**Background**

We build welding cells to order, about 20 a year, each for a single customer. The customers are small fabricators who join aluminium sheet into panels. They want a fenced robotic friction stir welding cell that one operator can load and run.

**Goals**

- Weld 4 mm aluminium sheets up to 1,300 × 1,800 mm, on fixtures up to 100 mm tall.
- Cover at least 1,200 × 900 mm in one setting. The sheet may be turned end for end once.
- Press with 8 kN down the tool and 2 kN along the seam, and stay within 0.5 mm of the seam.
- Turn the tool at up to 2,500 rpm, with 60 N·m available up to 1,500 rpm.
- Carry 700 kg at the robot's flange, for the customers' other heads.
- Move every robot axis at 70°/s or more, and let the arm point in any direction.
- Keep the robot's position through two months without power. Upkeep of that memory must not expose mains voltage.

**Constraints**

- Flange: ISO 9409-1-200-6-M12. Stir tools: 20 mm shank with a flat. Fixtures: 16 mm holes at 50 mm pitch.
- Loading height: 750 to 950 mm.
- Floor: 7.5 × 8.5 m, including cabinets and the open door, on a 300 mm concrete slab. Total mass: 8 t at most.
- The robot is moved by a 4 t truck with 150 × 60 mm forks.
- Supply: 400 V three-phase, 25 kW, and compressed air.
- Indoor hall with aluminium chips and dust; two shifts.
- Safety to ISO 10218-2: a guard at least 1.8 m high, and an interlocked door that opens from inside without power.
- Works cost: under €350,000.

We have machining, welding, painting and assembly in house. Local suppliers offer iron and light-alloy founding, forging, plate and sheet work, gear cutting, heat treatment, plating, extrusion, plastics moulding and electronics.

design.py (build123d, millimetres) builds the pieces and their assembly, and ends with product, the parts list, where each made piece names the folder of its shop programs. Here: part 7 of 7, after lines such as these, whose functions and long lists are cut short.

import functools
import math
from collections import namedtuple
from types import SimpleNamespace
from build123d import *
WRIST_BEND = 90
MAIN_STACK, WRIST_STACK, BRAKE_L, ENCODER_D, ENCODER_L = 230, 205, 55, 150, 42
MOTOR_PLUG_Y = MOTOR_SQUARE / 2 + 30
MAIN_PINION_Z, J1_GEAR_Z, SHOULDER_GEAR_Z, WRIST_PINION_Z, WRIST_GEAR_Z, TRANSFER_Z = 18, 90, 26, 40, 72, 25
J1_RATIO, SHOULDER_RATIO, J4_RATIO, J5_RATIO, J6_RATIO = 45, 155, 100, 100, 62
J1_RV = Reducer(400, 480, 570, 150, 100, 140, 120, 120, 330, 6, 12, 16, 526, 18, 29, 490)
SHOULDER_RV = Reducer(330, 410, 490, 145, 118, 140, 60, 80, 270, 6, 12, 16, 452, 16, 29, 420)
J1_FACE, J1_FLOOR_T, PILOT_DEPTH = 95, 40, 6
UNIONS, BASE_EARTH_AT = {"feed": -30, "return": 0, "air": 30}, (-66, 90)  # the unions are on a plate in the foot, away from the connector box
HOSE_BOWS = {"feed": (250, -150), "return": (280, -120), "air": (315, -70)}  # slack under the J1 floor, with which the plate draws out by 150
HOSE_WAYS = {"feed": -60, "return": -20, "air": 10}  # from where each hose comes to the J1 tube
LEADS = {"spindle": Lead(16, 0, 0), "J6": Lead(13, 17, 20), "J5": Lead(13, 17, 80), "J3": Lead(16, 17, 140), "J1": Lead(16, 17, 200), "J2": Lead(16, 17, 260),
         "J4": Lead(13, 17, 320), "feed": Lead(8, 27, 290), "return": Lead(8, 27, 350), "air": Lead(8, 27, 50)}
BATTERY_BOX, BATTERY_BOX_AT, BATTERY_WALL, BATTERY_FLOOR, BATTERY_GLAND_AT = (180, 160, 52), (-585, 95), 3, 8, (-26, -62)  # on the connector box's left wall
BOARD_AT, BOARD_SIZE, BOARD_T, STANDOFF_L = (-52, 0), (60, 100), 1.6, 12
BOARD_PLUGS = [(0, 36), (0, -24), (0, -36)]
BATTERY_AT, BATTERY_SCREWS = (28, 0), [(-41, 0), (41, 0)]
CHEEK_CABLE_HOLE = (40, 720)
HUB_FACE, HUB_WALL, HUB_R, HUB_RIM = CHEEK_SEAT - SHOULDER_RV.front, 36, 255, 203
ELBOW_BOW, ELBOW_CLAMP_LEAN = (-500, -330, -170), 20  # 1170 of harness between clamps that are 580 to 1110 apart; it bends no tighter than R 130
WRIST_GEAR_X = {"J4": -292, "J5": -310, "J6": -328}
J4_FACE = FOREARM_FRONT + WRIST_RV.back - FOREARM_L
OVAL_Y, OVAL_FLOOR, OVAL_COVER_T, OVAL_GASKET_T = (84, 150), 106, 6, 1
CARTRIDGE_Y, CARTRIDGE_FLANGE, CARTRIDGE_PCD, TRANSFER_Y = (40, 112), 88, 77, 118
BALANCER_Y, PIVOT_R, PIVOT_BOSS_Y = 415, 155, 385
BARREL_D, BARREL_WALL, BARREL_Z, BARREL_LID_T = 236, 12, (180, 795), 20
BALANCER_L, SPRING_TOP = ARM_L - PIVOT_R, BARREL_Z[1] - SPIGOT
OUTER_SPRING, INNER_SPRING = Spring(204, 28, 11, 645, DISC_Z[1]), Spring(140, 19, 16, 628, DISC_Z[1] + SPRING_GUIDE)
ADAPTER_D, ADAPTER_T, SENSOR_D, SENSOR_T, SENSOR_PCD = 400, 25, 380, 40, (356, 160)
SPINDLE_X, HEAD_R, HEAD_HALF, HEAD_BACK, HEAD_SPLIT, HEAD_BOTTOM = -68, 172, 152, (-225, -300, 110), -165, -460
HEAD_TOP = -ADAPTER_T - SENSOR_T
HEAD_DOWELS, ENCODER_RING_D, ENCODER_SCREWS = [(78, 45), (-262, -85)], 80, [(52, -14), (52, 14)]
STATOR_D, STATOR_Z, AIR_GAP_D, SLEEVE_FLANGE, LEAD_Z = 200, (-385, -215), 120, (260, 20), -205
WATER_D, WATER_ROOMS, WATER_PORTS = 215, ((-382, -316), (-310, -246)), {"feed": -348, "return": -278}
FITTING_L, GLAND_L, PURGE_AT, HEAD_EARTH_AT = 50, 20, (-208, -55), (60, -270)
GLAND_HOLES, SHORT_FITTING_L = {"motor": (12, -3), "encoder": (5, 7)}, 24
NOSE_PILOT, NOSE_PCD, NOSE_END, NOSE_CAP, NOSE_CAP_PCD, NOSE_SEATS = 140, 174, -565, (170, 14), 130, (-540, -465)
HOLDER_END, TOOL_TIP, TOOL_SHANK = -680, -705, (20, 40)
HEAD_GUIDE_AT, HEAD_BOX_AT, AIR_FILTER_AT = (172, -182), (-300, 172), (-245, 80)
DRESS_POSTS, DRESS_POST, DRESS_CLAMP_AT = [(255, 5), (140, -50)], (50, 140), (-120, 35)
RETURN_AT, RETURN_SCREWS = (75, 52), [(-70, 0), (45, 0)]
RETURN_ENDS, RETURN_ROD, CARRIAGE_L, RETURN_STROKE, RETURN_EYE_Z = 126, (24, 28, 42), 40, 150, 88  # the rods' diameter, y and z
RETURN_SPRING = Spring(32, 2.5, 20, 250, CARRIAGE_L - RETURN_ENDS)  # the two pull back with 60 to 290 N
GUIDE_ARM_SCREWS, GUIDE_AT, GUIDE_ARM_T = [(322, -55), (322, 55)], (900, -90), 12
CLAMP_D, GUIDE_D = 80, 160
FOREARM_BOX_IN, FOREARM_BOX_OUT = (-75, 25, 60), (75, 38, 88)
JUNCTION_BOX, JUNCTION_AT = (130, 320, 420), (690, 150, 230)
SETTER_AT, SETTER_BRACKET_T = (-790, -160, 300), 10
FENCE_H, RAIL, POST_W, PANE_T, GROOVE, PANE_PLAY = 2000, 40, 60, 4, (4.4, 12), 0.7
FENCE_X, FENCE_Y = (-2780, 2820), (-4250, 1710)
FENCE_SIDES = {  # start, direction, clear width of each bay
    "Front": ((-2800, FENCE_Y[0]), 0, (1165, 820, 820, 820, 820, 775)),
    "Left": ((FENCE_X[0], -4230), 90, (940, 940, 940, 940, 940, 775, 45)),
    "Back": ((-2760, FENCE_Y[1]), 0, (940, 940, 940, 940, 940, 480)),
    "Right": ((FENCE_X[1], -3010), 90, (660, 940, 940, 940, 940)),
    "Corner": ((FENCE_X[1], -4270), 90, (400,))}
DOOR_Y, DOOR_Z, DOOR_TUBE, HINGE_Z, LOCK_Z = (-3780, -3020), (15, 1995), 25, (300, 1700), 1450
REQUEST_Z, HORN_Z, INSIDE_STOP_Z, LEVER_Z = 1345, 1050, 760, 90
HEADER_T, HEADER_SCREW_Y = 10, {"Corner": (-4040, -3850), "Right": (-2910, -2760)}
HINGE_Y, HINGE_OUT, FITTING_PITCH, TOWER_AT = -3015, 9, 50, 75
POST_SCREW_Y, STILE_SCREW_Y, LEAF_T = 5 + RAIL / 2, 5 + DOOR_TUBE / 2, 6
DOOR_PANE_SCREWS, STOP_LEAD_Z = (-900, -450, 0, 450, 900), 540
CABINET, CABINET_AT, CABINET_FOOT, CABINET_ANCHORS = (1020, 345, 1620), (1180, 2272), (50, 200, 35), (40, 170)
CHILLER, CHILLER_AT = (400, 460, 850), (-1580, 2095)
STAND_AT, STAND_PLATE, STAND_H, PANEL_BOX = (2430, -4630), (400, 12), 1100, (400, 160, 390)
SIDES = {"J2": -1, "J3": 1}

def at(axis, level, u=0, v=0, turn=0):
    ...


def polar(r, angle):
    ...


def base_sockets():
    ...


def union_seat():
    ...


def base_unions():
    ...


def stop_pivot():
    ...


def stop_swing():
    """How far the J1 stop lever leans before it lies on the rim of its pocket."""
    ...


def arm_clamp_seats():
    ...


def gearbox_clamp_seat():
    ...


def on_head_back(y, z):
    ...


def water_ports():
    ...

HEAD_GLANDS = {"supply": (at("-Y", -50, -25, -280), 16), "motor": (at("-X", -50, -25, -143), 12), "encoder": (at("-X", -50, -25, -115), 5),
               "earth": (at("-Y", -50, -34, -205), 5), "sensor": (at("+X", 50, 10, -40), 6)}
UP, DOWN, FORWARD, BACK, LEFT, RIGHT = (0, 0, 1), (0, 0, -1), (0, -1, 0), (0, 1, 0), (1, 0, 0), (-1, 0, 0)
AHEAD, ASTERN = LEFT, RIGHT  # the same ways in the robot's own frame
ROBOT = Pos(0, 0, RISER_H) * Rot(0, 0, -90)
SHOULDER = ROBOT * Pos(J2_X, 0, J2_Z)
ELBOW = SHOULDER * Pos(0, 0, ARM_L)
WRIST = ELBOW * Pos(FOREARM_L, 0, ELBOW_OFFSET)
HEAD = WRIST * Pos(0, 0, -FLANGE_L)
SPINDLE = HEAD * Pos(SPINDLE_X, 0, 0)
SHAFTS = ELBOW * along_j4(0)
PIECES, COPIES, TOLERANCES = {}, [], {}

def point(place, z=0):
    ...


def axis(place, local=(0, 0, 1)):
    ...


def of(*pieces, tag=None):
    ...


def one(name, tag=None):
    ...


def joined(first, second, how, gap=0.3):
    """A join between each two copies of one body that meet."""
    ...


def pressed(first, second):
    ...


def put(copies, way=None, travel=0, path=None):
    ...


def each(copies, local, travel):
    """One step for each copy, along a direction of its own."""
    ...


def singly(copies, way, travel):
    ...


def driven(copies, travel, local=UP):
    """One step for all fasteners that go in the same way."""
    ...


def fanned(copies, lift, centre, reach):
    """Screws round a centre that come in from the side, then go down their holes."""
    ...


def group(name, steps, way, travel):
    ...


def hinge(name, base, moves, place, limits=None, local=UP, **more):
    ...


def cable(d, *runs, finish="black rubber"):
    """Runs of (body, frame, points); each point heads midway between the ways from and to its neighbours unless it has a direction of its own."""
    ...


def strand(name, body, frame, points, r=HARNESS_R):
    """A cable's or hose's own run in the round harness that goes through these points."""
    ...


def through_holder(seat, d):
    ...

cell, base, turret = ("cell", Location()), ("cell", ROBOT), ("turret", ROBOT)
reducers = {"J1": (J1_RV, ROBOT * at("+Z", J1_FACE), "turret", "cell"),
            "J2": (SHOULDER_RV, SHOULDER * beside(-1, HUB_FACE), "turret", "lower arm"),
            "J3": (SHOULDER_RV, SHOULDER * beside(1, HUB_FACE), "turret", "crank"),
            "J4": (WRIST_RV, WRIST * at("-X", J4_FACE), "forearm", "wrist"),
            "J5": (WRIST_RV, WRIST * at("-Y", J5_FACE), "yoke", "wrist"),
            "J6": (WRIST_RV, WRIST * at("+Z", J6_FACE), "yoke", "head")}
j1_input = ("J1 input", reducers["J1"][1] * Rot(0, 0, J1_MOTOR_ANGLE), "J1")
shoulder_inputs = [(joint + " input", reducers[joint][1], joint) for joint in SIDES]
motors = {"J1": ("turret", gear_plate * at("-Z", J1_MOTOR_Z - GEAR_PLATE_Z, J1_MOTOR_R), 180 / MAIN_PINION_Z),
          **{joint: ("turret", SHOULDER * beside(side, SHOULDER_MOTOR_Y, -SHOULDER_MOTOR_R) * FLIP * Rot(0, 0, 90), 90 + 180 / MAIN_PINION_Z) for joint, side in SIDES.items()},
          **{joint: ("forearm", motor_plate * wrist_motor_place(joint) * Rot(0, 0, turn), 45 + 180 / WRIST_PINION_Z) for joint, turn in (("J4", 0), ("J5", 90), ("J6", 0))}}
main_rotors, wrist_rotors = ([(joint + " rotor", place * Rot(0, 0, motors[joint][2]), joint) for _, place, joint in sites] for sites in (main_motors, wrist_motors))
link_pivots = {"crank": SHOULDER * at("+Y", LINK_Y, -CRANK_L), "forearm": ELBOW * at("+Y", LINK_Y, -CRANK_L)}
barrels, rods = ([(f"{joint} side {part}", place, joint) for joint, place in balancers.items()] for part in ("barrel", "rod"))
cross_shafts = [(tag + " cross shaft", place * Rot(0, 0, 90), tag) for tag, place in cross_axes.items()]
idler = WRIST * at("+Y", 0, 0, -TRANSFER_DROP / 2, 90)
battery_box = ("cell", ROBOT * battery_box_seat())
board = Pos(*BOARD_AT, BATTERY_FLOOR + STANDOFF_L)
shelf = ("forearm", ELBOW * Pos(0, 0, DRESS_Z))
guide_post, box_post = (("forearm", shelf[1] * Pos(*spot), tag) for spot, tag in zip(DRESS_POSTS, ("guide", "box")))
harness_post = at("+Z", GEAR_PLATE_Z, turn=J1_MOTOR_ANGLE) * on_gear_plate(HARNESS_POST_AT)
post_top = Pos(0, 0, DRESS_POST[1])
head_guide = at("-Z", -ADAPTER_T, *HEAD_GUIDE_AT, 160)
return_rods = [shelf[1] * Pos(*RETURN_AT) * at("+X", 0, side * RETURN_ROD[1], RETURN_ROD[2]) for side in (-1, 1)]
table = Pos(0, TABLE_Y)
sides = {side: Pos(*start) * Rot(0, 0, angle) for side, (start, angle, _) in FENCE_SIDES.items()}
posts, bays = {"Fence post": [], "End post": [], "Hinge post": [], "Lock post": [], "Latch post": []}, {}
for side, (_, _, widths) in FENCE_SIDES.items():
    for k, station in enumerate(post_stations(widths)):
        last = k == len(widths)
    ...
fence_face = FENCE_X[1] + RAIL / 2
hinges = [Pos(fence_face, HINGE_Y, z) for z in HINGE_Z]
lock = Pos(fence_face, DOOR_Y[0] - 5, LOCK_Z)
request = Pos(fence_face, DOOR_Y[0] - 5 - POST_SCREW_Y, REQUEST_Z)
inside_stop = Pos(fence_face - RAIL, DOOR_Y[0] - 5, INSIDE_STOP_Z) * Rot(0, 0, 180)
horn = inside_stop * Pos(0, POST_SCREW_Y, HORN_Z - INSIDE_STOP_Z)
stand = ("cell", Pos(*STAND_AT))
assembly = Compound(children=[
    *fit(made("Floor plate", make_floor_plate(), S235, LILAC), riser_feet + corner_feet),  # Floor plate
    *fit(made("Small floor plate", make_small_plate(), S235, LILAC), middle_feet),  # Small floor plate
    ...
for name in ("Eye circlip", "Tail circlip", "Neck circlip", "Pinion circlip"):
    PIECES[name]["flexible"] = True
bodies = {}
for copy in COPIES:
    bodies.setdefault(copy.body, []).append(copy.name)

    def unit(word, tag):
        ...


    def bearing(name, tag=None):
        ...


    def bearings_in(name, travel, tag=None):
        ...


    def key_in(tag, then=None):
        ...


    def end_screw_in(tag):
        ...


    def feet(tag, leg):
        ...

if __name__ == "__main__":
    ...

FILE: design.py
    def motor_in(joint, pinion):
        away = axis(motors[joint][1], DOWN)
        gear, journal = of(pinion, tag=joint), bearings_in("Pinion", 100, joint) + each(of("Pinion circlip", tag=joint), UP, 100)
        gear_on = group(joint + " pinion", put(gear) + journal, axis(motors[joint][1]), 100) if journal else each(gear, UP, 100)
        steps = (put(unit("servo", joint)) + each(of("Motor O-ring", tag=joint), UP, 100) + gear_on + each(of("Pinion washer", tag=joint), UP, 100)
                 + driven(of("Pinion screw", "Wrist pinion screw", tag=joint), 90))
        return group(joint + " motor", steps, away, 1200 if joint == "J1" else 450) + driven(of("Motor screw", tag=joint), 400)

    def sealed_reducer(joint):
        seals = of("J1 case O-ring", "J1 carrier O-ring", "Shoulder case O-ring", "Shoulder inner O-ring", "Shoulder outer O-ring", "Wrist case O-ring", "Wrist carrier O-ring", tag=joint)
        return put(unit("cycloidal", joint)) + each(seals, UP, 70)

    def grease_ports(joint, travel):
        return driven(of("Grease nipple", "Grease outlet plug", tag=joint), travel)

    def shoulder_in(joint):
        """The gear goes on at the bench, while an anvil reaches the input shaft through the carrier's bore; the cap then closes that bore."""
        way = LEFT if SIDES[joint] > 0 else RIGHT
        geared = sealed_reducer(joint) + put(of("Shoulder gear", tag=joint), way, 100) + each(of("Shoulder end cap", tag=joint), DOWN, 30)
        return (group(joint + " reducer", geared, way, 400) + driven(of("Shoulder carrier screw", tag=joint), 300)
                + put(of("Shoulder cover", tag=joint), way, 150) + driven(of("Shoulder case screw", tag=joint), 250) + grease_ports(joint, 250) + motor_in(joint, "Main pinion"))

    def balancer_in(joint):
        """The lid is closed in a press. A fitter's spacer between bush and upper eye holds the balancer at its length until it hangs on its pins.

        Each eye is tightened on its shoulder, wherever that leaves it, and only then drilled and pinned.
        Off the robot the disc rests on the bottom, and the pinned rod keeps the springs shut in even without the lid's screws."""
        def part(*names):
            return of(*names, tag=joint)
        lower_eye, upper_eye = part("Balancer eye")
        plunger = put(part("Balancer rod")) + put(part("Spring disc"), DOWN, 80) + put(part("Rod nut"), DOWN, 50)
        steps = (put(part("Balancer bottom")) + put(part("Balancer barrel"), UP, 30) + group(joint + " side plunger", plunger, UP, 700)
                 + singly(part("Balancer spring", "Inner balancer spring"), UP, 700) + group(joint + " side lid", put(part("Balancer lid")) + put(part("Rod bush"), UP, 120), UP, 200) + driven(part("Balancer lid screw"), 120)
                 + put([lower_eye], DOWN, 60) + put([upper_eye], UP, 60) + driven(part("Eye lock pin"), 140) + bearings_in("Eye", 140, joint))
        return group(joint + " side balancer", steps, LEFT if SIDES[joint] > 0 else RIGHT, 500) + driven(part("Eye circlip"), 340)

    def trunnion_in(k):
        trunnion, shim = of("Elbow trunnion")[k], of("Elbow shim")[k]
        return group(f"trunnion {k + 1}", put([trunnion]) + each([shim], DOWN, 40), axis(trunnion.place), 200)

    def cartridge_in(tag):
        inner, outer = bearing("Shaft", tag)
        steps = (put(of("Bearing cartridge", tag=tag)) + put(inner, RIGHT, 40) + put(of("Cross shaft", tag=tag), LEFT, 120) + put(outer, LEFT, 60)
                 + put(of("Bevel shim", tag=tag), RIGHT, 40) + key_in(tag + " front") + put(of("J6 bevel gear", tag=tag), RIGHT, 40) + end_screw_in(tag)
                 + put(of("Gear spacer", tag=tag), LEFT, 50) + key_in(tag + " rear"))
        return group(tag + " cartridge", steps, LEFT, 200) + driven(of("Cartridge screw", tag=tag), 80)

    def fence_side(side):
        def part(word):
            return [copy for copy in COPIES if copy.tag == side and copy.piece.startswith(word)]
        bottom, top = of(side + " rail")
        frame = put([bottom]) + put(of(*posts, tag=side), UP, 60) + driven(part("Post screw")[::2], 80)
        rails = [step for k, rail in enumerate(part("Mid rail"))
                 for step in group(f"{side} fence rail {k + 1}", put([rail]) + each(part("Rail pin")[2 * k:2 * k + 2], DOWN, 30), UP, FENCE_H / 2 + RAIL)]
        return (group(side + " fence", frame, UP, 3400) + driven(part("Fence anchor"), FENCE_H) + put(part("Pane")[::2], UP, FENCE_H) + rails
                + put(part("Pane")[1::2], UP, FENCE_H / 2) + put([top], UP, 60) + driven(part("Post screw")[1::2], 80))

    riser = (put(of("Riser top")) + singly(of("Riser beam", "Riser skid"), DOWN, 200) + feet("riser", "Riser leg")
             + put(of("Junction bracket"), LEFT, 150) + put(of("Setter bracket"), RIGHT, 150))
    beams = ("Table side beam", "Table end beam", "Table tie rail")
    table_frame = (put(of("Table corner post")) + singly(of(*beams, tag="low"), UP, 600) + put(of("Table middle post"), UP, 500) + singly(of(*beams, tag="high"), UP, 150)
                   + each(of("Table side panel", "Table end panel"), UP, 60) + put(of("Table bearer"), UP, 50) + put(of("Table pad"), UP, 50) + put(of("Lifting lug"), BACK, 50) + feet("table", "Table leg"))
    swivel = (put(of("Turret")) + group("gear plate", put(of("J1 gear plate")) + put(of("J1 tube seal"), DOWN, 80) + grease_ports("J1", 120) + driven(of("Turret dowel"), 120), DOWN, 200)
              + group("J1 reducer", sealed_reducer("J1") + put(of("J1 centre gear"), UP, 50), DOWN, 200) + driven(of("J1 case screw"), 250)
              + group("base", put(of("Base")) + put(of("Cable tube"), UP, 250), DOWN, 350) + driven(of("J1 carrier screw"), 150))
    box_lid = put(of("Connector box lid")) + put(of("Hose bar"), UP, 50) + singly(of("Hose bar leg", "Hose bar stay"), DOWN, 50) + put(of("Hose cross bar"), UP, 50) + driven(of("Conduit clamp", tag="base"), 50)
    backup = put(of("Battery box")) + driven(of("Board standoff"), 80) + each(of("Battery board", "Encoder battery pack"), UP, 80) + driven(of("Board screw", "Battery screw"), 80)
    inner_shafts = (put(of("J5 tube")) + put(of("Steady bush"), BACK, 850) + driven(of("Steady set screw"), 30)
                    + put(of("Neck sleeve"), FORWARD, 300) + put(bearing("Neck", "J5")[0], FORWARD, 60) + singly(of("Neck circlip", "Pinion shim"), FORWARD, 50)
                    + key_in("J5 front") + put(of("J5 bevel pinion"), FORWARD, 50) + put(of("J6 shaft"), BACK, 1700)
                    + put(bearing("Small needle", "J6")[0], FORWARD, 60) + singly(of("Thrust bearing", "Thrust shim", tag="front")[::-1], FORWARD, 40)
                    + key_in("J6 front") + put(of("J6 bevel gear", tag="shaft"), FORWARD, 40) + end_screw_in("shaft"))
    j6_drive = sealed_reducer("J6") + put(of("J6 bevel gear", tag="J6"), UP, 40) + end_screw_in("J6") + put(of("Tool flange"), DOWN, 30) + driven(of("Wrist carrier screw", tag="J6"), 170)
    idler_gear = put(of("Idler gear")) + put(bearing("Small needle", "idler")[0], LEFT, 40)
    wrist_unit = (put(of("Wrist housing")) + group("inner shafts", inner_shafts, BACK, 350) + bearings_in("Tube", 90, "J5") + put(of("Wrist seal", tag="J5"), LEFT, 90)
                  + group("J4 reducer", sealed_reducer("J4"), BACK, 1400) + driven(of("Wrist carrier screw", tag="J4"), 1400) + put(of("Wrist yoke"), DOWN, 320)
                  + group("J5 reducer", sealed_reducer("J5") + put(of("J5 bevel wheel"), LEFT, 50) + end_screw_in("J5"), RIGHT, 200) + driven(of("Wrist carrier screw", tag="J5"), 140)
                  + put(of("J5 cover"), RIGHT, 40) + driven(of("J5 case screw"), 140) + grease_ports("J5", 140) + cartridge_in("upper") + cartridge_in("lower")
                  + group("idler", put(of("Idler pin")) + group("idler gear", idler_gear, RIGHT, 70) + put(of("Idler collar"), RIGHT, 50), LEFT, 90)
                  + put(of("Transfer gear"), LEFT, 60) + end_screw_in("upper gear") + end_screw_in("lower gear") + put(of("Oval gasket"), LEFT, 30) + put(of("Oval cover"), LEFT, 30)
                  + driven(of("Oval cover screw"), 40) + grease_ports("J6", 140) + group("J6 drive", j6_drive, DOWN, 160) + driven(of("J6 case screw"), 150))
    rearward = [300 * v for v in BACK]
    upper_arm = (put(of("Forearm")) + driven(of("Elbow tie seal"), 200) + put(of("Elbow tie"), RIGHT, 350)
                 + bearings_in("Elbow", 200) + driven(of("Elbow seal", "Neck pad screw"), 200) + grease_ports("elbow", 900)
                 + put(of("J4 tube"), BACK, 1800) + group("seal plate", put(of("J4 seal plate")) + put(of("Wrist seal", tag="J4"), FORWARD, 30), FORWARD, 120)
                 + key_in("J4 front", [100 * v for v in FORWARD]) + grease_ports("J4", 140) + put(bearing("Tube", "J4")[0], BACK, 600) + put(of("Bearing retainer"), BACK, 600)
                 + driven(of("Retainer screw"), 600) + key_in("J4 rear", rearward) + put(of("J4 gear"), BACK, 600)
                 + group("wrist", wrist_unit, FORWARD, 1400) + fanned(of("J4 case screw"), 100, WRIST, 400) + put(bearing("Large needle")[0], BACK, 600)
                 + key_in("J5 rear", rearward) + put(of("J5 gear"), BACK, 600) + singly(of("Thrust bearing", "Thrust shim", tag="rear")[::-1], BACK, 600)
                 + key_in("J6 rear", rearward) + put(of("J6 gear"), BACK, 600) + put(bearing("Tail")[0], BACK, 600) + put(of("Tail circlip"), BACK, 600)
                 + driven(of("Locating dowel", tag="plate"), 500) + put(of("Motor plate"), BACK, 500)
                 + driven(of("Motor plate screw"), 500) + grease_ports("gearbox", 500) + driven(of("Harness clamp", tag="forearm"), 40)
                 + [step for joint in WRIST_GEAR_X for step in motor_in(joint, joint + " pinion")])
    rotor_unit = (put(of("Spindle nose")) + bearings_in("Nose", 60) + put(of("Spindle shaft"), DOWN, 480) + put(of("Spindle lock nut"), UP, 330) + put(of("Nose shield"), UP, 330)
                  + put(of("Spindle rotor"), UP, 260) + put(of("Spindle encoder ring"), UP, 60) + put(bearing("Neck", "spindle")[0], UP, 50) + driven(of("Drive pin"), 40))
    stator_unit = put(of("Stator sleeve")) + put(of("Spindle stator"), UP, 250) + singly(of("Lower jacket O-ring", "Upper jacket O-ring")[::-1], DOWN, 200) + put(of("Cooling jacket"), DOWN, 200)
    head_cap = put(of("Head cap")) + put(of("Spindle encoder head"), DOWN, 30) + driven(of("Encoder screw"), 40)
    tool = put(of("Tool holder"), DOWN, 100) + driven(of("Draw screw"), 180) + put(of("Stir tool"), DOWN, 60) + driven(of("Tool set screw"), 200)
    spindle_head = (put(of("Head housing")) + group("stator", stator_unit, UP, 260) + group("rotor", rotor_unit, DOWN, 350) + driven(of("Nose screw"), 200) + grease_ports("nose", 260)
                    + group("nose cap", put(of("Nose cap")) + put(of("Nose seal"), UP, 30), DOWN, 70) + driven(of("Nose cap screw"), 70)
                    + tool + driven(of("Water fitting", "Head cable gland") + of("Earth stud", "Locating dowel", tag="head"), 70)
                    + group("head cap", head_cap, UP, 80) + driven(of("Head cap screw", "Air fitting") + of("Sensor dowel", tag="hub"), 140) + put(of("Force sensor"), UP, 30) + driven(of("Sensor hub screw"), 80)
                    + put(of("Head bracket"), UP, 60) + put(of("Head terminal box"), LEFT, 120) + driven(of("Enclosure screw", tag="head"), 70))
    on_posts = {tag: put(of("Dress post", tag=tag)) + put(of(name, tag=tag), UP, 40) for tag, name in (("box", "Forearm terminal box"), ("guide", "Conduit guide"), ("turret", "Harness clamp"))}
    dress_pack = (put(of("Dress bracket")) + group("return unit", put(of("Conduit return unit", "Return carriage")) + singly(of("Return spring"), UP, 80), UP, 220)
                  + put(of("Guide arm"), UP, 220) + driven(of("Dress screw"), 220) + group("box post", on_posts["box"], UP, 100)
                  + group("guide post", on_posts["guide"], (0, -0.7071, 0.7071), 450) + driven(of("Dress post screw"), 380) + each(of("Conduit guide", "Conduit clamp", tag="forearm"), UP, 420))
    arm_unit = put(of("Lower arm")) + bearings_in("Hub", 200) + driven(of("Presser flange"), 200) + driven(of("Presser screw"), 200) + driven(of("Harness clamp", tag="lower arm"), 200)
    link_unit = (put(of("Link")) + [step for pair in bearing("Link")[::2] for step in put(pair, LEFT, 60)] + put(of("Link spacer"), RIGHT, 60)
                 + [step for pair in bearing("Link")[1::2] for step in put(pair, RIGHT, 60)] + driven(of("Link seal"), 40))
    door_leaf = put(of("Door hinge stile")) + put(of("Door rail"), FORWARD, 50) + put(of("Door lock stile"), FORWARD, 50) + put(of("Door pane"), RIGHT, 30) + driven(of("Door pane screw"), 30)
    operator_stand = (put(of("Stand plate")) + put(of("Stand post"), UP, 50) + each(of("Stand gusset"), LEFT, 200) + put(of("Stand head plate"), UP, 30)
                      + put(of("Operator panel"), UP, 30) + driven(of("Enclosure screw", tag="stand"), 60) + driven(of("Stop button"), 70))

    def follows(follower, driver, ratio, first, second, bought_unit=False):
        return {"follows": follower, "drive": driver, "ratio": ratio, "between": [first, second], **({"unit": True} if bought_unit else {})}

    def spins(name, base_body, place):
        return hinge(name, base_body, name, place)

    def drive(joint, motor, rated, peak, speed, **more):
        return {"joint": joint, "by": [one(motor + " motor stator", joint), one(motor + " motor rotor", joint)], "rated": rated, "peak": peak, "speed": speed, "brake": True, **more}

    def motor_plug(joint, way=(0, -1, 0)):
        stack = MAIN_STACK if motors[joint][0] == "turret" else WRIST_STACK
        return (*motors[joint][:2], [(0, MOTOR_PLUG_Y + 6.5 * abs(way[0]), 35 - stack, way)])

    def through_j1(name):
        """From a socket in the base's box or a union in its foot, under the floor and up the cable tube."""
        port, (u, v) = (base_sockets() | base_unions())[name], polar(*LEADS[name][1:])
        if name in UNIONS:
            x, y = polar(50, HOSE_WAYS[name])
            floor = [(*point(port, -140), axis(port, DOWN)), (*HOSE_BOWS[name], 15), (u + x, v + y, 15, (-x / 50, -y / 50, 0))]
        else:
            floor = [(-440, max(-64, min(64, 2.8 * v)), 30 - u / 3, AHEAD), (u - 54, v, 15 - u / 4, AHEAD)]
        return ("cell", ROBOT, [(*point(port, -26), axis(port, DOWN)), *floor, (u, v, 69 - u / 4, UP), (u, v, 340, UP)])

    def up_the_arm(name):
        """From the J1 tube over the turret's clamp, in a loop for J2, up the lower arm's back and in a loop for the elbow."""
        return [through_j1(name),
                strand(name, "turret", ROBOT, [through_holder(harness_post * post_top, CLAMP_D), (300, -50, 580, UP), (120, -70, 720, (-1, 0, 0.3)), (-190, -90, 930, UP)]),
                strand(name, "lower arm", SHOULDER, [through_holder(seat, CLAMP_D) for seat in arm_clamp_seats()]),
                strand(name, "forearm", ELBOW, [(*ELBOW_BOW, UP), through_holder(gearbox_clamp_seat(), CLAMP_D)])]

    def to_forearm_box():
        x, y, z = FOREARM_BOX_IN
        return [*up_the_arm("spindle"), (*shelf, [(-220, -190, 130, (0.6, 0.7, 0.5))]), ("forearm", forearm_box, [(x - GLAND_L, y, z, AHEAD), (x + 4, y, z, AHEAD)])]

    def from_forearm_box():
        """The spindle's cable rises in a bow that holds the carriage's stroke, and is then strapped to the hoses."""
        x, y, z = FOREARM_BOX_OUT
        return [("forearm", forearm_box, [(x - 4, y, z, AHEAD), (x + 65, y, z, AHEAD)]), (*shelf, [(500, -35, 380, AHEAD), (720, -70, 170, (0.6, -0.1, -1))])]

    def over_the_carriage(hose):
        """A hose rises in an arch that holds the carriage's stroke, slides through the shelf's holder, and is gripped by the carriage."""
        return [*up_the_arm(hose), strand(hose, *shelf, [(-330, -270, 130, (-0.3, 0.3, 1)), (-370, -80, 260, (-0.1, 1, 0.05)), (-260, 35, 130, (1, 0.1, -1)),
                                                         through_holder(Pos(*DRESS_CLAMP_AT), CLAMP_D)], 6),
                strand(hose, "carriage", shelf[1] * Pos(*RETURN_AT), [(x, 0, RETURN_EYE_Z, AHEAD) for x in (-RETURN_ENDS, RETURN_SPRING.seat)], 6),
                strand(hose, *shelf, [(320, RETURN_AT[1], RETURN_EYE_Z, AHEAD)], 6)]

    def over_the_wrist(name):
        """Through the forearm's guide, in a free loop round the wrist, and through the head's guide."""
        return [strand(name, *shelf, [through_holder(Pos(*GUIDE_AT, GUIDE_ARM_T), GUIDE_D)]), strand(name, "yoke", WRIST, [(60, -200, 360, (1, -0.2, -0.2)), (370, -270, -120, (0.2, 0, -1))]),
                strand(name, "head", HEAD, [through_holder(head_guide, GUIDE_D)])]

    def out_of_head_box(name):
        return ("head", head_box * HEAD_GLANDS[name][0], [(0, 0, -5, UP), (0, 0, GLAND_L, UP)])

    def into_the_head(name):
        return ("head", HEAD * on_head_back(0, LEAD_Z), [(0, GLAND_HOLES[name][1], z, DOWN) for z in (GLAND_L, -50)])

    def board_plug(number, way):
        return ("cell", battery_box[1] * board, [(*BOARD_PLUGS[number], BOARD_T + 2, way)])

    def up_the_lock_post(lane, *levels):
        return (*cell, [(fence_face + 5 + 7 * lane, DOOR_Y[0] - 60, z, UP) for z in levels])

    def round_the_fence(lane):
        """Tied along the header over the doorway, then down and along the foot of the fence to the process cabinet."""
        x, y, z, top, drop = fence_face + 5, FENCE_Y[1] + RAIL / 2 + 40, 4, FENCE_H + HEADER_T / 2, -2280
        return ("cell", Pos(7 * lane, 7 * lane), [(x, DOOR_Y[0] - 20, top, BACK), (x, drop - 50, top, BACK), (x, drop, top - 50, DOWN), (x, drop, 60, DOWN), (x, drop + 56, z, BACK),
                                                  (x, y - 50, z, BACK), (x - 50, y, z, RIGHT),
                                                  (CABINET_AT[0] + 80, y, z, RIGHT), (CABINET_AT[0], y + 80, z, BACK), (CABINET_AT[0], CABINET_AT[1] - CABINET[1] / 2 - 7 * lane, 47, BACK)])

    head_box = HEAD * Pos(*HEAD_BOX_AT, HEAD_TOP)
    forearm_box, air_unit = box_post[1] * post_top, HEAD * Pos(*AIR_FILTER_AT, HEAD_TOP + 10)
    product = {
        "name": "Six-axis industrial robot arm in a friction stir welding cell",
        "yearly": 20,
        "pieces": PIECES,
        "bodies": bodies,
        # The journal, sleeves, jacket, stator, rotor, gears, pinions and encoder ring are shrunk on or in, so that no press bears on a motor or reducer.
        "joins": [
            *joined("Floor plate, Stand plate, Process cabinet, Robot controller", "Floor anchor, Stand anchor, Cabinet anchor, Controller anchor", "glue"),
            *joined("Floor plate", "Push block, Tie beam", "weld"), *joined("Tie beam", "Tie end plate", "weld"),
            *joined("Shoe, Gusset", "Gusset, Riser leg, Table leg", "weld"),
            *joined("Riser top, Riser leg, Junction bracket, Setter bracket", "Riser beam, Riser leg", "weld"),
            *joined("Table corner post, Table middle post, Table leg, Table side panel, Table end panel, Table bearer", ", ".join(beams) + ", Table corner post", "weld"),
            *joined("Table pad", "Table bearer", "weld"), *joined("Lifting lug", "Table corner post", "weld"), *joined("Riser skid", "Riser beam", "weld"),
            *joined("Hose bar", "Connector box lid, Hose bar leg, Hose cross bar", "weld"),
            *joined("Hose bar leg", "Hose bar stay", "weld"), *joined("Fork pocket", "Fork pocket lug", "weld"), *joined("Balancer barrel", "Balancer bottom", "weld"),
            *joined("Door rail", "Door hinge stile, Door lock stile", "weld"),
            *joined("Duct end", "Side duct, Rear duct", "weld"), *joined("Side duct lid, Rear duct lid", "Side duct, Rear duct", "rests"),
            *joined("Stand post, Stand plate", "Stand plate, Stand gusset, Stand head plate", "weld"),
            *pressed("Rail pin", ", ".join(f"Mid rail {bay}" for bay in bays)),
            *pressed("Crank journal", "Crank"), *pressed("Shoulder end cap", "Shoulder reducer carrier"), *pressed("J4 seal plate", "Forearm, Wrist seal"),
            *pressed("Cable tube", "Base"), *pressed("J1 tube seal", "J1 gear plate"), *pressed("J1 centre gear", "J1 input sleeve"),
            *pressed("Shoulder gear", "Shoulder input shaft"), *pressed("Main pinion, J4 pinion, J5 pinion, J6 pinion", "Main motor rotor, Wrist motor rotor"),
            *pressed("Eye bearing inner ring", "Elbow trunnion, Balancer pin"), *pressed("Balancer pin, Pivot cap", "Shoulder cover"),
            *pressed("Elbow bearing outer ring, Elbow seal, Elbow tie seal, Tube bearing outer ring", "Forearm"),
            *pressed("Link bearing outer ring, Link seal", "Link"),
            *pressed("Eye bearing outer ring, Eye lock pin", "Balancer eye"), *pressed("Rod bush", "Balancer lid"),
            *pressed("J4 gear, Tube bearing inner ring, Large needle bearing outer cup", "J4 tube"),
            *pressed("J5 gear, J5 bevel pinion, Neck bearing inner ring, Small needle bearing outer cup", "J5 tube"),
            *pressed("J6 gear, J6 bevel gear, Shaft bearing inner ring, Tail bearing inner ring, Transfer gear", "J6 shaft, Cross shaft, J6 input shaft"),
            *pressed("J5 bevel wheel", "J5 input shaft"), *pressed("Neck sleeve, Wrist seal, Tube bearing outer ring", "Wrist housing"),
            *pressed("Idler pin", "Wrist yoke"), *pressed("Idler gear", "Small needle bearing outer cup"),
            *pressed("Sensor dowel", "Head adapter, Head cap"), *pressed("Base dowel", "Riser top"), *pressed("Turret dowel", "J1 gear plate"), *pressed("J1 stop pin", "Base"),
            *pressed("Locating dowel", "Forearm, Head housing"), *pressed("Flange dowel", "Tool flange"), *pressed("Centring ring", "Head adapter"),
            *pressed("Stator sleeve", "Spindle stator, Cooling jacket, Head housing"), *pressed("Nose bearing outer ring, Nose shield", "Spindle nose"), *pressed("Nose seal", "Nose cap"),
            *pressed("Spindle rotor, Spindle encoder ring, Nose bearing inner ring, Neck bearing inner ring, Drive pin", "Spindle shaft")],
        # The controller keeps J2 + J3 between -53 and 67 degrees, where the links pass each other and the reach is 2830. Its safe zones keep the arm off the fence,
        # table and floor, and J4 to J6 within what the head and its dress pack allow. Each range is listed alone, as the bare arm has it
        "joints": [
            hinge("J1", "cell", "turret", ROBOT * Pos(0, 0, J1_FACE + J1_RV.length / 2), [-180, 180]),
            hinge("J2", "turret", "lower arm", SHOULDER * at("+Y", -HUB_FACE - SHOULDER_RV.length / 2), [-64, 90], after={"J3": -13}),
            hinge("J3", "turret", "crank", SHOULDER * at("-Y", HUB_FACE + SHOULDER_RV.length / 2), [-130, 30], after={"J2": 50}),
            hinge("elbow", "lower arm", "forearm", ELBOW * at("-Y", 0)),
            hinge("link pivot", "crank", "link", link_pivots["crank"]),
            hinge("J4", "forearm", "wrist", WRIST * at("+X", J4_FACE), [-360, 360]),
            hinge("J5", "wrist", "yoke", WRIST * at("-Y", 0), [WRIST_BEND - 122, WRIST_BEND + 122], after={"J6": -45}),
            hinge("J6", "yoke", "head", reducers["J6"][1], [-360, 360]),
            hinge("spindle", "head", "spindle", SPINDLE * Pos(0, 0, NOSE_SEATS[1])),
            *(hinge(body, "turret", body, SHOULDER * at("+Y", SIDES[joint] * BALANCER_Y, 0, PIVOT_R)) for body, _, joint in barrels),
            *(hinge(body, joint + " side barrel", body, place * Pos(0, 0, BARREL_Z[1])) | {"type": "slide"} for body, place, joint in rods),
            *(spins(body, "turret", place) for body, place, _ in [j1_input, *shoulder_inputs, *main_rotors]),
            *(spins(body, "forearm", place) for body, place, _ in wrist_rotors),
            *(spins(body, "forearm", SHAFTS) for body in ("J4 tube", "J5 tube", "J6 shaft")),
            spins("J5 input", "yoke", reducers["J5"][1]), spins("J6 input", "yoke", reducers["J6"][1]), spins("idler", "yoke", idler * Pos(0, 0, TRANSFER_Y)),
            *(spins(body, "yoke", place * Pos(0, 0, OVAL_Y[0])) for body, place, _ in cross_shafts),
            hinge("carriage", "forearm", "carriage", return_rods[0], [0, RETURN_STROKE]) | {"type": "slide"},
            hinge("J1 stop", "cell", "J1 stop", ROBOT * stop_pivot(), [-stop_swing(), stop_swing()], holds_by=[one("J1 stop washer"), one("J1 stop lever")]),
            hinge("door", "cell", "door", hinges[0] * Pos(HINGE_OUT, 0), [0, 90], holds_by=["Guard lock-1", "Door handle-1"])],
        "stops": [{"joint": "door", "at": 0, "between": ["Door handle-1", "Guard lock-1"]}, {"joint": "door", "at": 90, "between": ["Hinge door leaf-1", "Hinge post leaf-1"]},
                  *({"joint": "carriage", "at": end, "between": [one("Return carriage"), one("Conduit return unit")]} for end in (0, RETURN_STROKE)),
                  *({"joint": "J1 stop", "at": way * stop_swing(), "between": [one("J1 stop lever"), one("Base")]} for way in (-1, 1))],
        "loops": [{"between": ["link", "forearm"], "at": point(link_pivots["forearm"]), "axis": axis(link_pivots["forearm"])},
                  *({"between": [body, "lower arm"], "at": point(place, BALANCER_L), "axis": list(LEFT)} for body, place, _ in rods)],
        "springs": [{"copy": one(name, joint), "from": [body, point(place, spring.seat)], "to": [joint + " side barrel", point(place, SPRING_TOP)]}
                    for body, place, joint in rods for name, spring in (("Balancer spring", OUTER_SPRING), ("Inner balancer spring", INNER_SPRING))]
        + [{"copy": spring.name, "from": ["carriage", point(rod, RETURN_SPRING.seat)], "to": ["forearm", point(rod, RETURN_ENDS)]} for spring, rod in zip(of("Return spring"), return_rods)],
        "couples": [
            follows("J1 input", "J1", -J1_RATIO, one("J1 input sleeve"), one("J1 reducer carrier"), True),
            follows("J1 rotor", "J1 input", J1_GEAR_Z / MAIN_PINION_Z, one("Main pinion", "J1"), one("J1 centre gear")),
            *(follows(joint + " input", joint, -SHOULDER_RATIO, one("Shoulder input shaft", joint), one("Shoulder reducer carrier", joint), True) for joint in SIDES),
            *(follows(joint + " rotor", joint + " input", SHOULDER_GEAR_Z / MAIN_PINION_Z, one("Main pinion", joint), one("Shoulder gear", joint)) for joint in SIDES),
            follows("J4 tube", "J4", J4_RATIO, one("J4 input sleeve"), one("Wrist reducer carrier", "J4"), True),
            follows("J5 input", "J5", -J5_RATIO, one("J5 input shaft"), one("Wrist reducer carrier", "J5"), True),
            follows("J5 tube", "J5 input", 1 - 1 / J5_RATIO, one("J5 bevel pinion"), one("J5 bevel wheel"), True),  # the input's turn counts from the yoke
            follows("J6 input", "J6", J6_RATIO, one("J6 input shaft"), one("Wrist reducer carrier", "J6"), True),
            follows("lower cross shaft", "J6 input", 1, one("J6 bevel gear", "lower"), one("J6 bevel gear", "J6"), True),
            follows("idler", "lower cross shaft", -1, one("Idler gear"), one("Transfer gear", "lower")),
            follows("upper cross shaft", "idler", -1, one("Transfer gear", "upper"), one("Idler gear")),
            follows("J6 shaft", "upper cross shaft", 1, one("J6 bevel gear", "shaft"), one("J6 bevel gear", "upper"), True),
            *(follows(joint + " rotor", shaft, -WRIST_GEAR_Z / WRIST_PINION_Z, one(joint + " pinion"), one(joint + " gear")) for joint, shaft in zip(WRIST_GEAR_X, ("J4 tube", "J5 tube", "J6 shaft")))],
        # With the full payload, of which the head is a part, stretched out, J2 holds 9 kN m beside its balancers, and J3 holds 11: over its rated torque, under its peak and its brake's 20.
        "drives": [*(drive(joint, "Main", 10000, 28000, 80) for joint in ("J1", "J2", "J3")),
                   drive("J4", "Wrist", 3400, 8500, 100), drive("J5", "Wrist", 3400, 8500, 100) | {"with": "J4"}, drive("J6", "Wrist", 1725, 4300, 160) | {"with": "J5"},
                   {"joint": "spindle", "by": [one("Spindle stator"), one("Spindle rotor")], "rated": 70, "peak": 140, "speed": 18000}],
        "tools": [{"on": one("Tool flange"), "at": point(HEAD), "payload_kg": 700}],  # the spindle head is part of it
        # Supply: 3 x 400 V, 63 A, through the breakers of the controller and the process cabinet. The arm's cables and hoses end at the base's seven sockets
        # and three unions. From there they and the base stud's earth wire go on in the floor and the ducts to the cabinets and the chiller; that run is left out
        # J1 to J3: amplifier, 400 V, 25 A, 75 A peak; one hybrid cable and socket each (3 x 6 mm2 and earth, brake pair, encoder pairs, backup pair).
        # J4 to J6: amplifier, 400 V, 13 A, 40 A peak; one hybrid cable and socket each (3 x 2.5 mm2, earth and the same pairs), in the harness on the lower arm's back.
        # Brakes: 24 V, 1.5 A each, from the stop board. Encoders: 5 V, 0.3 A each; 6 V backup, 1 mA each at most, from the battery board to the J3 and J6 sockets, and looped on.
        # Held by their brakes the six draw 1.2 mA, so the 15 Ah cells last 17 months switched off, and are changed yearly. Each encoder reports a low backup voltage to the controller.
        # Spindle: drive in the process cabinet, 400 V, 32 A, 64 A peak; with its earth, its encoder (5 V) and the force sensor (24 V, 0.5 A) by the seventh socket and two terminal boxes.
        # Stop button, inside stop box, guard lock and request box: 24 V, 2 A, two channels, to the safety relays, which take the torque off all seven drives and drop the brakes.
        # The request box is wired through the lock's cable, and the horn through the inside stop's. The escape release opens the lock's two channels; nothing inside the fence resets them.
        # Signal tower, start horn, tool setter and operator panel: 24 V, 3 A, to the logic controller; the panel's and the junction box's leads go on in the floor.
        # Chiller: 400 V, 4 A, from a breaker in the process cabinet.
        # Limits set in the controllers, for the 25 kW supply: spindle 17 kW; the six axes together 4 kW while it turns and 20 kW while it stands.
        # Water: 3 l/min from the chiller round the spindle's stator and back. Sealing air: by its filter into the head cap, and out at the three drains.
        "cables": [
            cable(16, through_j1("J1"), ("turret", ROBOT, [(-10, 45, 500, UP), (-85, 125, 584, ASTERN), (-205, 75, 584, (-0.3, -1, 0))]), motor_plug("J1")),
            *(cable(16, through_j1(joint), ("turret", ROBOT, [(0, side * 30, 480, UP), (CHEEK_CABLE_HOLE[0], side * 200, CHEEK_CABLE_HOLE[1], (0, side, 0)),
                                                              (CHEEK_CABLE_HOLE[0], side * 310, CHEEK_CABLE_HOLE[1], (0, side, 0)), (120, side * 540, 880)]), motor_plug(joint)) for joint, side in SIDES.items()),
            cable(13, *up_the_arm("J4"), ("forearm", ELBOW, [(-400, -275, 375, (-1, 0.4, 0)), (-515, -150, 390, (-0.3, 0.85, 0.4))]), motor_plug("J4", AHEAD)),
            cable(13, *up_the_arm("J5"), ("forearm", ELBOW, [(-370, -290, 330, ASTERN), (-470, -270, 190, (-0.3, 0.2, -1)), (-515, -110, 75, (-0.1, 1, 0))]), motor_plug("J5")),
            cable(13, *up_the_arm("J6"), ("forearm", ELBOW, [(-400, -320, 400, ASTERN)]), motor_plug("J6")),
            cable(16, *to_forearm_box()),
            cable(16, *from_forearm_box(), *over_the_wrist("spindle"), ("head", HEAD, [(-260, -185, -320, (-1, 0.5, -0.2))]),
                  ("head", head_box * HEAD_GLANDS["supply"][0], [(0, 0, GLAND_L, DOWN), (0, 0, -5, DOWN)])),
            *(cable(8, *over_the_carriage(hose), *over_the_wrist(hose), ("head", SPINDLE * port, [(20, 45, FITTING_L + 70), (0, 0, FITTING_L, DOWN), (0, 0, FITTING_L - 16, DOWN)]))
              for hose, port in zip(WATER_PORTS, water_ports())),
            cable(8, *over_the_carriage("air"), *over_the_wrist("air"), ("head", HEAD, [(-170, -205, -70)]), ("head", air_unit, [(-8, -38, 110, BACK)])),
            cable(8, ("head", air_unit, [(8, -38, 80, FORWARD)]), ("head", HEAD * Pos(*PURGE_AT, HEAD_TOP), [(0, 0, SHORT_FITTING_L, DOWN), (0, 0, SHORT_FITTING_L - 16, DOWN)])),
            cable(12, out_of_head_box("motor"), ("head", HEAD, [(-425, 75, -208, FORWARD)]), into_the_head("motor"),
                  ("head", SPINDLE, [(-100, 0, -207, (1, 0, -0.1)), (-80, 0, -210, (1, 0, -0.2))])),
            cable(5, out_of_head_box("encoder"), ("head", HEAD, [(-425, 75, -189, FORWARD)]), into_the_head("encoder"), ("head", HEAD, [(-220, 5, -165, UP), (-130, 70, -140, (1, 0.4, 0))]),
                  ("head", SPINDLE, [(ENCODER_RING_D / 2 + 10, 65, HEAD_SPLIT - 6, (0.2, -1, -0.3)), (ENCODER_RING_D / 2 + 10, 20, HEAD_SPLIT - 8, FORWARD)])),
            cable(5, out_of_head_box("earth"), ("head", HEAD * on_head_back(*HEAD_EARTH_AT), [(-8, 0, 7.5, (1, 0, -0.5))]), finish="#9bc21e plastic"),  # earth
            cable(6, out_of_head_box("sensor"), ("head", HEAD, [(*polar(SENSOR_D / 2, 130), HEAD_TOP + SENSOR_T / 2, (*polar(-1, 130), 0))])),
            cable(3, (*battery_box, [(BATTERY_AT[0] - 36, BOARD_PLUGS[0][1], 22, (-1, 0, 1)), (BOARD_AT[0] + 18, BOARD_PLUGS[0][1], 44, ASTERN)]), board_plug(0, DOWN)),
            *(cable(3, board_plug(k + 1, UP), ("cell", battery_box[1] * Pos(*BATTERY_GLAND_AT), [(2 - 4 * k, 0, z, DOWN) for z in (24, -28)]),
                    ("cell", ROBOT * base_sockets()[joint], [(-12, 0, -26, UP)])) for k, joint in enumerate(("J6", "J3"))),
            cable(6, ("cell", sides["Corner"], [(TOWER_AT + 19, 0, FENCE_H + 8, AHEAD), (200, -25, FENCE_H + HEADER_T / 2, AHEAD)]), round_the_fence(0)),
            cable(6, ("cell", lock, [(25, -30, 200, UP)]), up_the_lock_post(1, FENCE_H - 50), round_the_fence(1)),
            cable(6, ("cell", request, [(35, -22.5, 40, FORWARD)]), ("cell", lock, [(35, -48, 70, BACK)])),
            cable(6, ("cell", inside_stop, [(28, 110, -100, DOWN), (28, 110, -100 - GLAND_L, DOWN), *((x, POST_SCREW_Y, STOP_LEAD_Z - INSIDE_STOP_Z, ASTERN) for x in (0, -RAIL))]),
                  up_the_lock_post(2, STOP_LEAD_Z + 90, FENCE_H - 50), round_the_fence(2)),
            cable(6, ("cell", horn, [(28, 0, -45, DOWN)]), ("cell", inside_stop, [(28, 110, 100 + GLAND_L, DOWN), (28, 110, 100, DOWN)])),
            cable(5, ("cell", Pos(*SETTER_AT), [(0, 55, 20, BACK), (30, 150, -5, DOWN)]), (*cell, [(-600, 100, 3, LEFT), (560, 200, 3, LEFT)]),
                  ("cell", Pos(*JUNCTION_AT), [(0, 235, -20, UP), *((0, JUNCTION_BOX[1] / 2 + y, 60, FORWARD) for y in (GLAND_L, -2))])),
            cable(12, ("cell", Pos(*CHILLER_AT) * Pos(0, -CHILLER[1] / 2), [(0, 2, 96, FORWARD), (110, -85, 6, LEFT)]),
                  ("cell", Pos(*CABINET_AT) * Pos(-12, -CABINET[1] / 2), [(-80, -320, 6, LEFT), (0, -240, 6, BACK), (0, 2, 50, BACK)])),
            cable(4, (*stand, [(45 - PANEL_BOX[0] / 2, 0, STAND_H + 200, LEFT), (-100, 5 - PANEL_BOX[1] / 2, STAND_H + 200, FORWARD)])),
            cable(8, (*stand, [(0, 5 - PANEL_BOX[1] / 2, STAND_H + 100, BACK), (0, 0, STAND_H, DOWN), (8, 0, 4, DOWN)]))],
        "order": [
            *put(of("Floor plate", "Small floor plate")), *put(of("Push block"), UP, 100), *driven(of("Floor anchor"), 120),
            *group("riser", riser, UP, 200), *group("table frame", table_frame, UP, 200), *driven(of("Push screw"), 70),
            *fanned(of("Shoe screw", tag="riser"), 150, ROBOT, 600), *fanned(of("Shoe screw", tag="table"), 150, table, 600),
            *(step for side in (-1, 1) for step in group(f"tie {side}", put(of("Tie beam", tag=side)) + put(of("Tie end plate", tag=side), FORWARD, 30), UP, 900)), *driven(of("Tie screw"), 60),
            *put(of("Table top"), UP, 60), *driven(of("Table top screw"), 80), *driven(of("Edge stop"), 60), *driven(of("Edge stop screw"), 60),
            *driven(of("Base dowel"), 80), *group("swivel", swivel, UP, 600), *fanned(of("Base screw"), 100, ROBOT, 600),
            *group("J1 stop", put(of("J1 stop pin")) + each(of("J1 stop lever", "J1 stop washer"), DOWN, 80), axis(ROBOT * stop_pivot()), 150),
            *group("unions", put(of("Union plate")) + driven(of("Bulkhead union"), 60), axis(ROBOT * union_seat()), 150), *driven(of("Union plate screw", "Base connector"), 60),
            *group("battery box", backup, axis(battery_box[1]), 100), *driven(of("Battery box screw"), 100), *driven(of("Battery box cover"), 60), *driven(of("Battery cover screw"), 60),
            *put(of("Lid gasket"), UP, 1400), {"group": "box lid", "steps": box_lid}, *put("@box lid", path=[[0, 0, 50], [0, 400, 0]]), *driven(of("Lid screw") + of("Earth stud", tag="base"), 60),
            *driven(of("J2 buffer", "Rear buffer"), 700), *driven(of("Harness post stud"), 1000), *group("harness post", on_posts["turret"], UP, 1000),
            *put(of("Crank"), UP, 600), *group("lower arm", arm_unit, UP, 600), *put(of("Crank journal"), LEFT, 400), *shoulder_in("J2"), *shoulder_in("J3"), *motor_in("J1", "Main pinion"),
            *group("upper arm", upper_arm, UP, 300), *trunnion_in(0), *trunnion_in(1), *driven(of("Trunnion screw"), 280), *driven(of("Elbow tie screw"), 420),
            *group("link", link_unit, (0, 0.9, 0.436), 700),
            *driven(of("Link pin"), 200), *driven(of("Link pin screw"), 80), *driven(of("Link pin cap"), 80, DOWN), *driven(of("Preload screw"), 60),
            *put(of("Near counterweight"), LEFT, 100), *singly(of("Far counterweight"), RIGHT, 100), *driven(of("Near weight screw", "Far weight screw", "Crank plug screw"), 330),
            *driven(of("Balancer pin", "Pivot cap"), 450), *balancer_in("J2"), *balancer_in("J3"),
            *(step for joint, side in SIDES.items() for step in group(joint + " side pocket", put(of("Fork pocket", tag=joint)) + each(of("Fork pocket lug", tag=joint), DOWN, 30), (side, 0, 0), 500)),
            *driven(of("Fork pocket screw"), 300),
            *driven(of("Flange dowel"), 40), *group("adapter", put(of("Head adapter")) + put(of("Centring ring"), UP, 40) + driven(of("Sensor dowel", tag="rim"), 40), DOWN, 60),
            *driven(of("Adapter screw"), 70),
            *group("spindle head", spindle_head, DOWN, 250), *fanned(of("Sensor rim screw"), 45, HEAD, 300), *driven(of("Head air unit") + of("Conduit guide", tag="head"), 60),
            *group("dress pack", dress_pack, RIGHT, 500), *driven(of("Side pad screw"), 60),
            *put(of("Junction box"), UP, 60), *driven(of("Enclosure screw", tag="junction"), 40), *driven(of("Tool setter"), 40),
            *group("ducts", put(of("Side duct", "Rear duct")) + put(of("Duct end"), UP, 150), UP, 300), *singly(of("Side duct lid", "Rear duct lid"), UP, 60),
            *(step for side in FENCE_SIDES for step in fence_side(side)), *driven(of("Fence corner screw"), 80),
            *put(of("Door header"), UP, 30), *driven(of("Header screw"), 40), *group("door", door_leaf, LEFT, 100),
            *(step for pair in zip(of("Hinge post leaf"), of("Hinge door leaf")) for step in put(pair, LEFT, 50)), *put(of("Guard lock", "Door handle"), LEFT, 50),
            *put(of("Request box"), LEFT, 50), *put(of("Escape release", "Inside stop box", "Start horn"), RIGHT, 80),
            *put(of("Fence latch"), FORWARD, 50), *driven(of("Post fitting screw", "Door fitting screw"), 100), *driven(of("Signal tower"), 40),
            *put(of("Process cabinet", "Robot controller", "Chiller"), BACK, 300), *group("stand", operator_stand, UP, 100), *driven(of("Stand anchor", "Cabinet anchor", "Controller anchor"), 60)],
        "show": [{"move": {"J1": -14, "J4": 20, "J6": 40, "J2": 12, "J3": -8, "J5": 8}, "seconds": 1.2},
                 {"move": {"J2": 45.8, "J3": -22, "J4": 0, "J5": 24, "J6": 14, "spindle": 720}, "seconds": 1.4},
                 {"move": {"J1": 14, "J6": -14, "spindle": 3600}, "seconds": 2.4, "steady": True},
                 {"move": {"J2": -34, "J3": 10, "J4": -30, "J5": 20}, "seconds": 1.6},
                 {"move": {"J1": 0, "J2": 0, "J3": 0, "J4": 0, "J5": 0, "J6": 0}, "seconds": 1.2}],
        # The dowel holes are reamed through both pieces once they are lined up, and the eyes' pin holes once they are tight. Each piece lists its share
        "tolerances": TOLERANCES | {"together": [["Head cap", "Head housing"], ["Motor plate", "Forearm"], ["Turret", "J1 gear plate"], ["Base", "Riser top"],
                                                 ["Balancer eye", "Balancer rod"], ["Balancer eye", "Balancer bottom"]]},
        "stands": False,
        "mounted": [copy.name for copy in of("Floor plate", "Small floor plate", "Stand plate", "Process cabinet", "Robot controller", "Fence anchor", "Side duct", "Rear duct")]
        + [one(side + " rail") for side in FENCE_SIDES],
        "spec": {"grams": 6_700_000, "volts": 400, "watts": 25000, "loads": [{"on": one("Stir tool"), "newtons": 8000, "way": list(UP), "at": point(SPINDLE, TOOL_TIP)}],
                 "flows": [{"of": "water", "bar": 3, **{end: point(SPINDLE * port, FITTING_L - 20) for end, port in zip(("in", "out"), water_ports())}}]},
    }
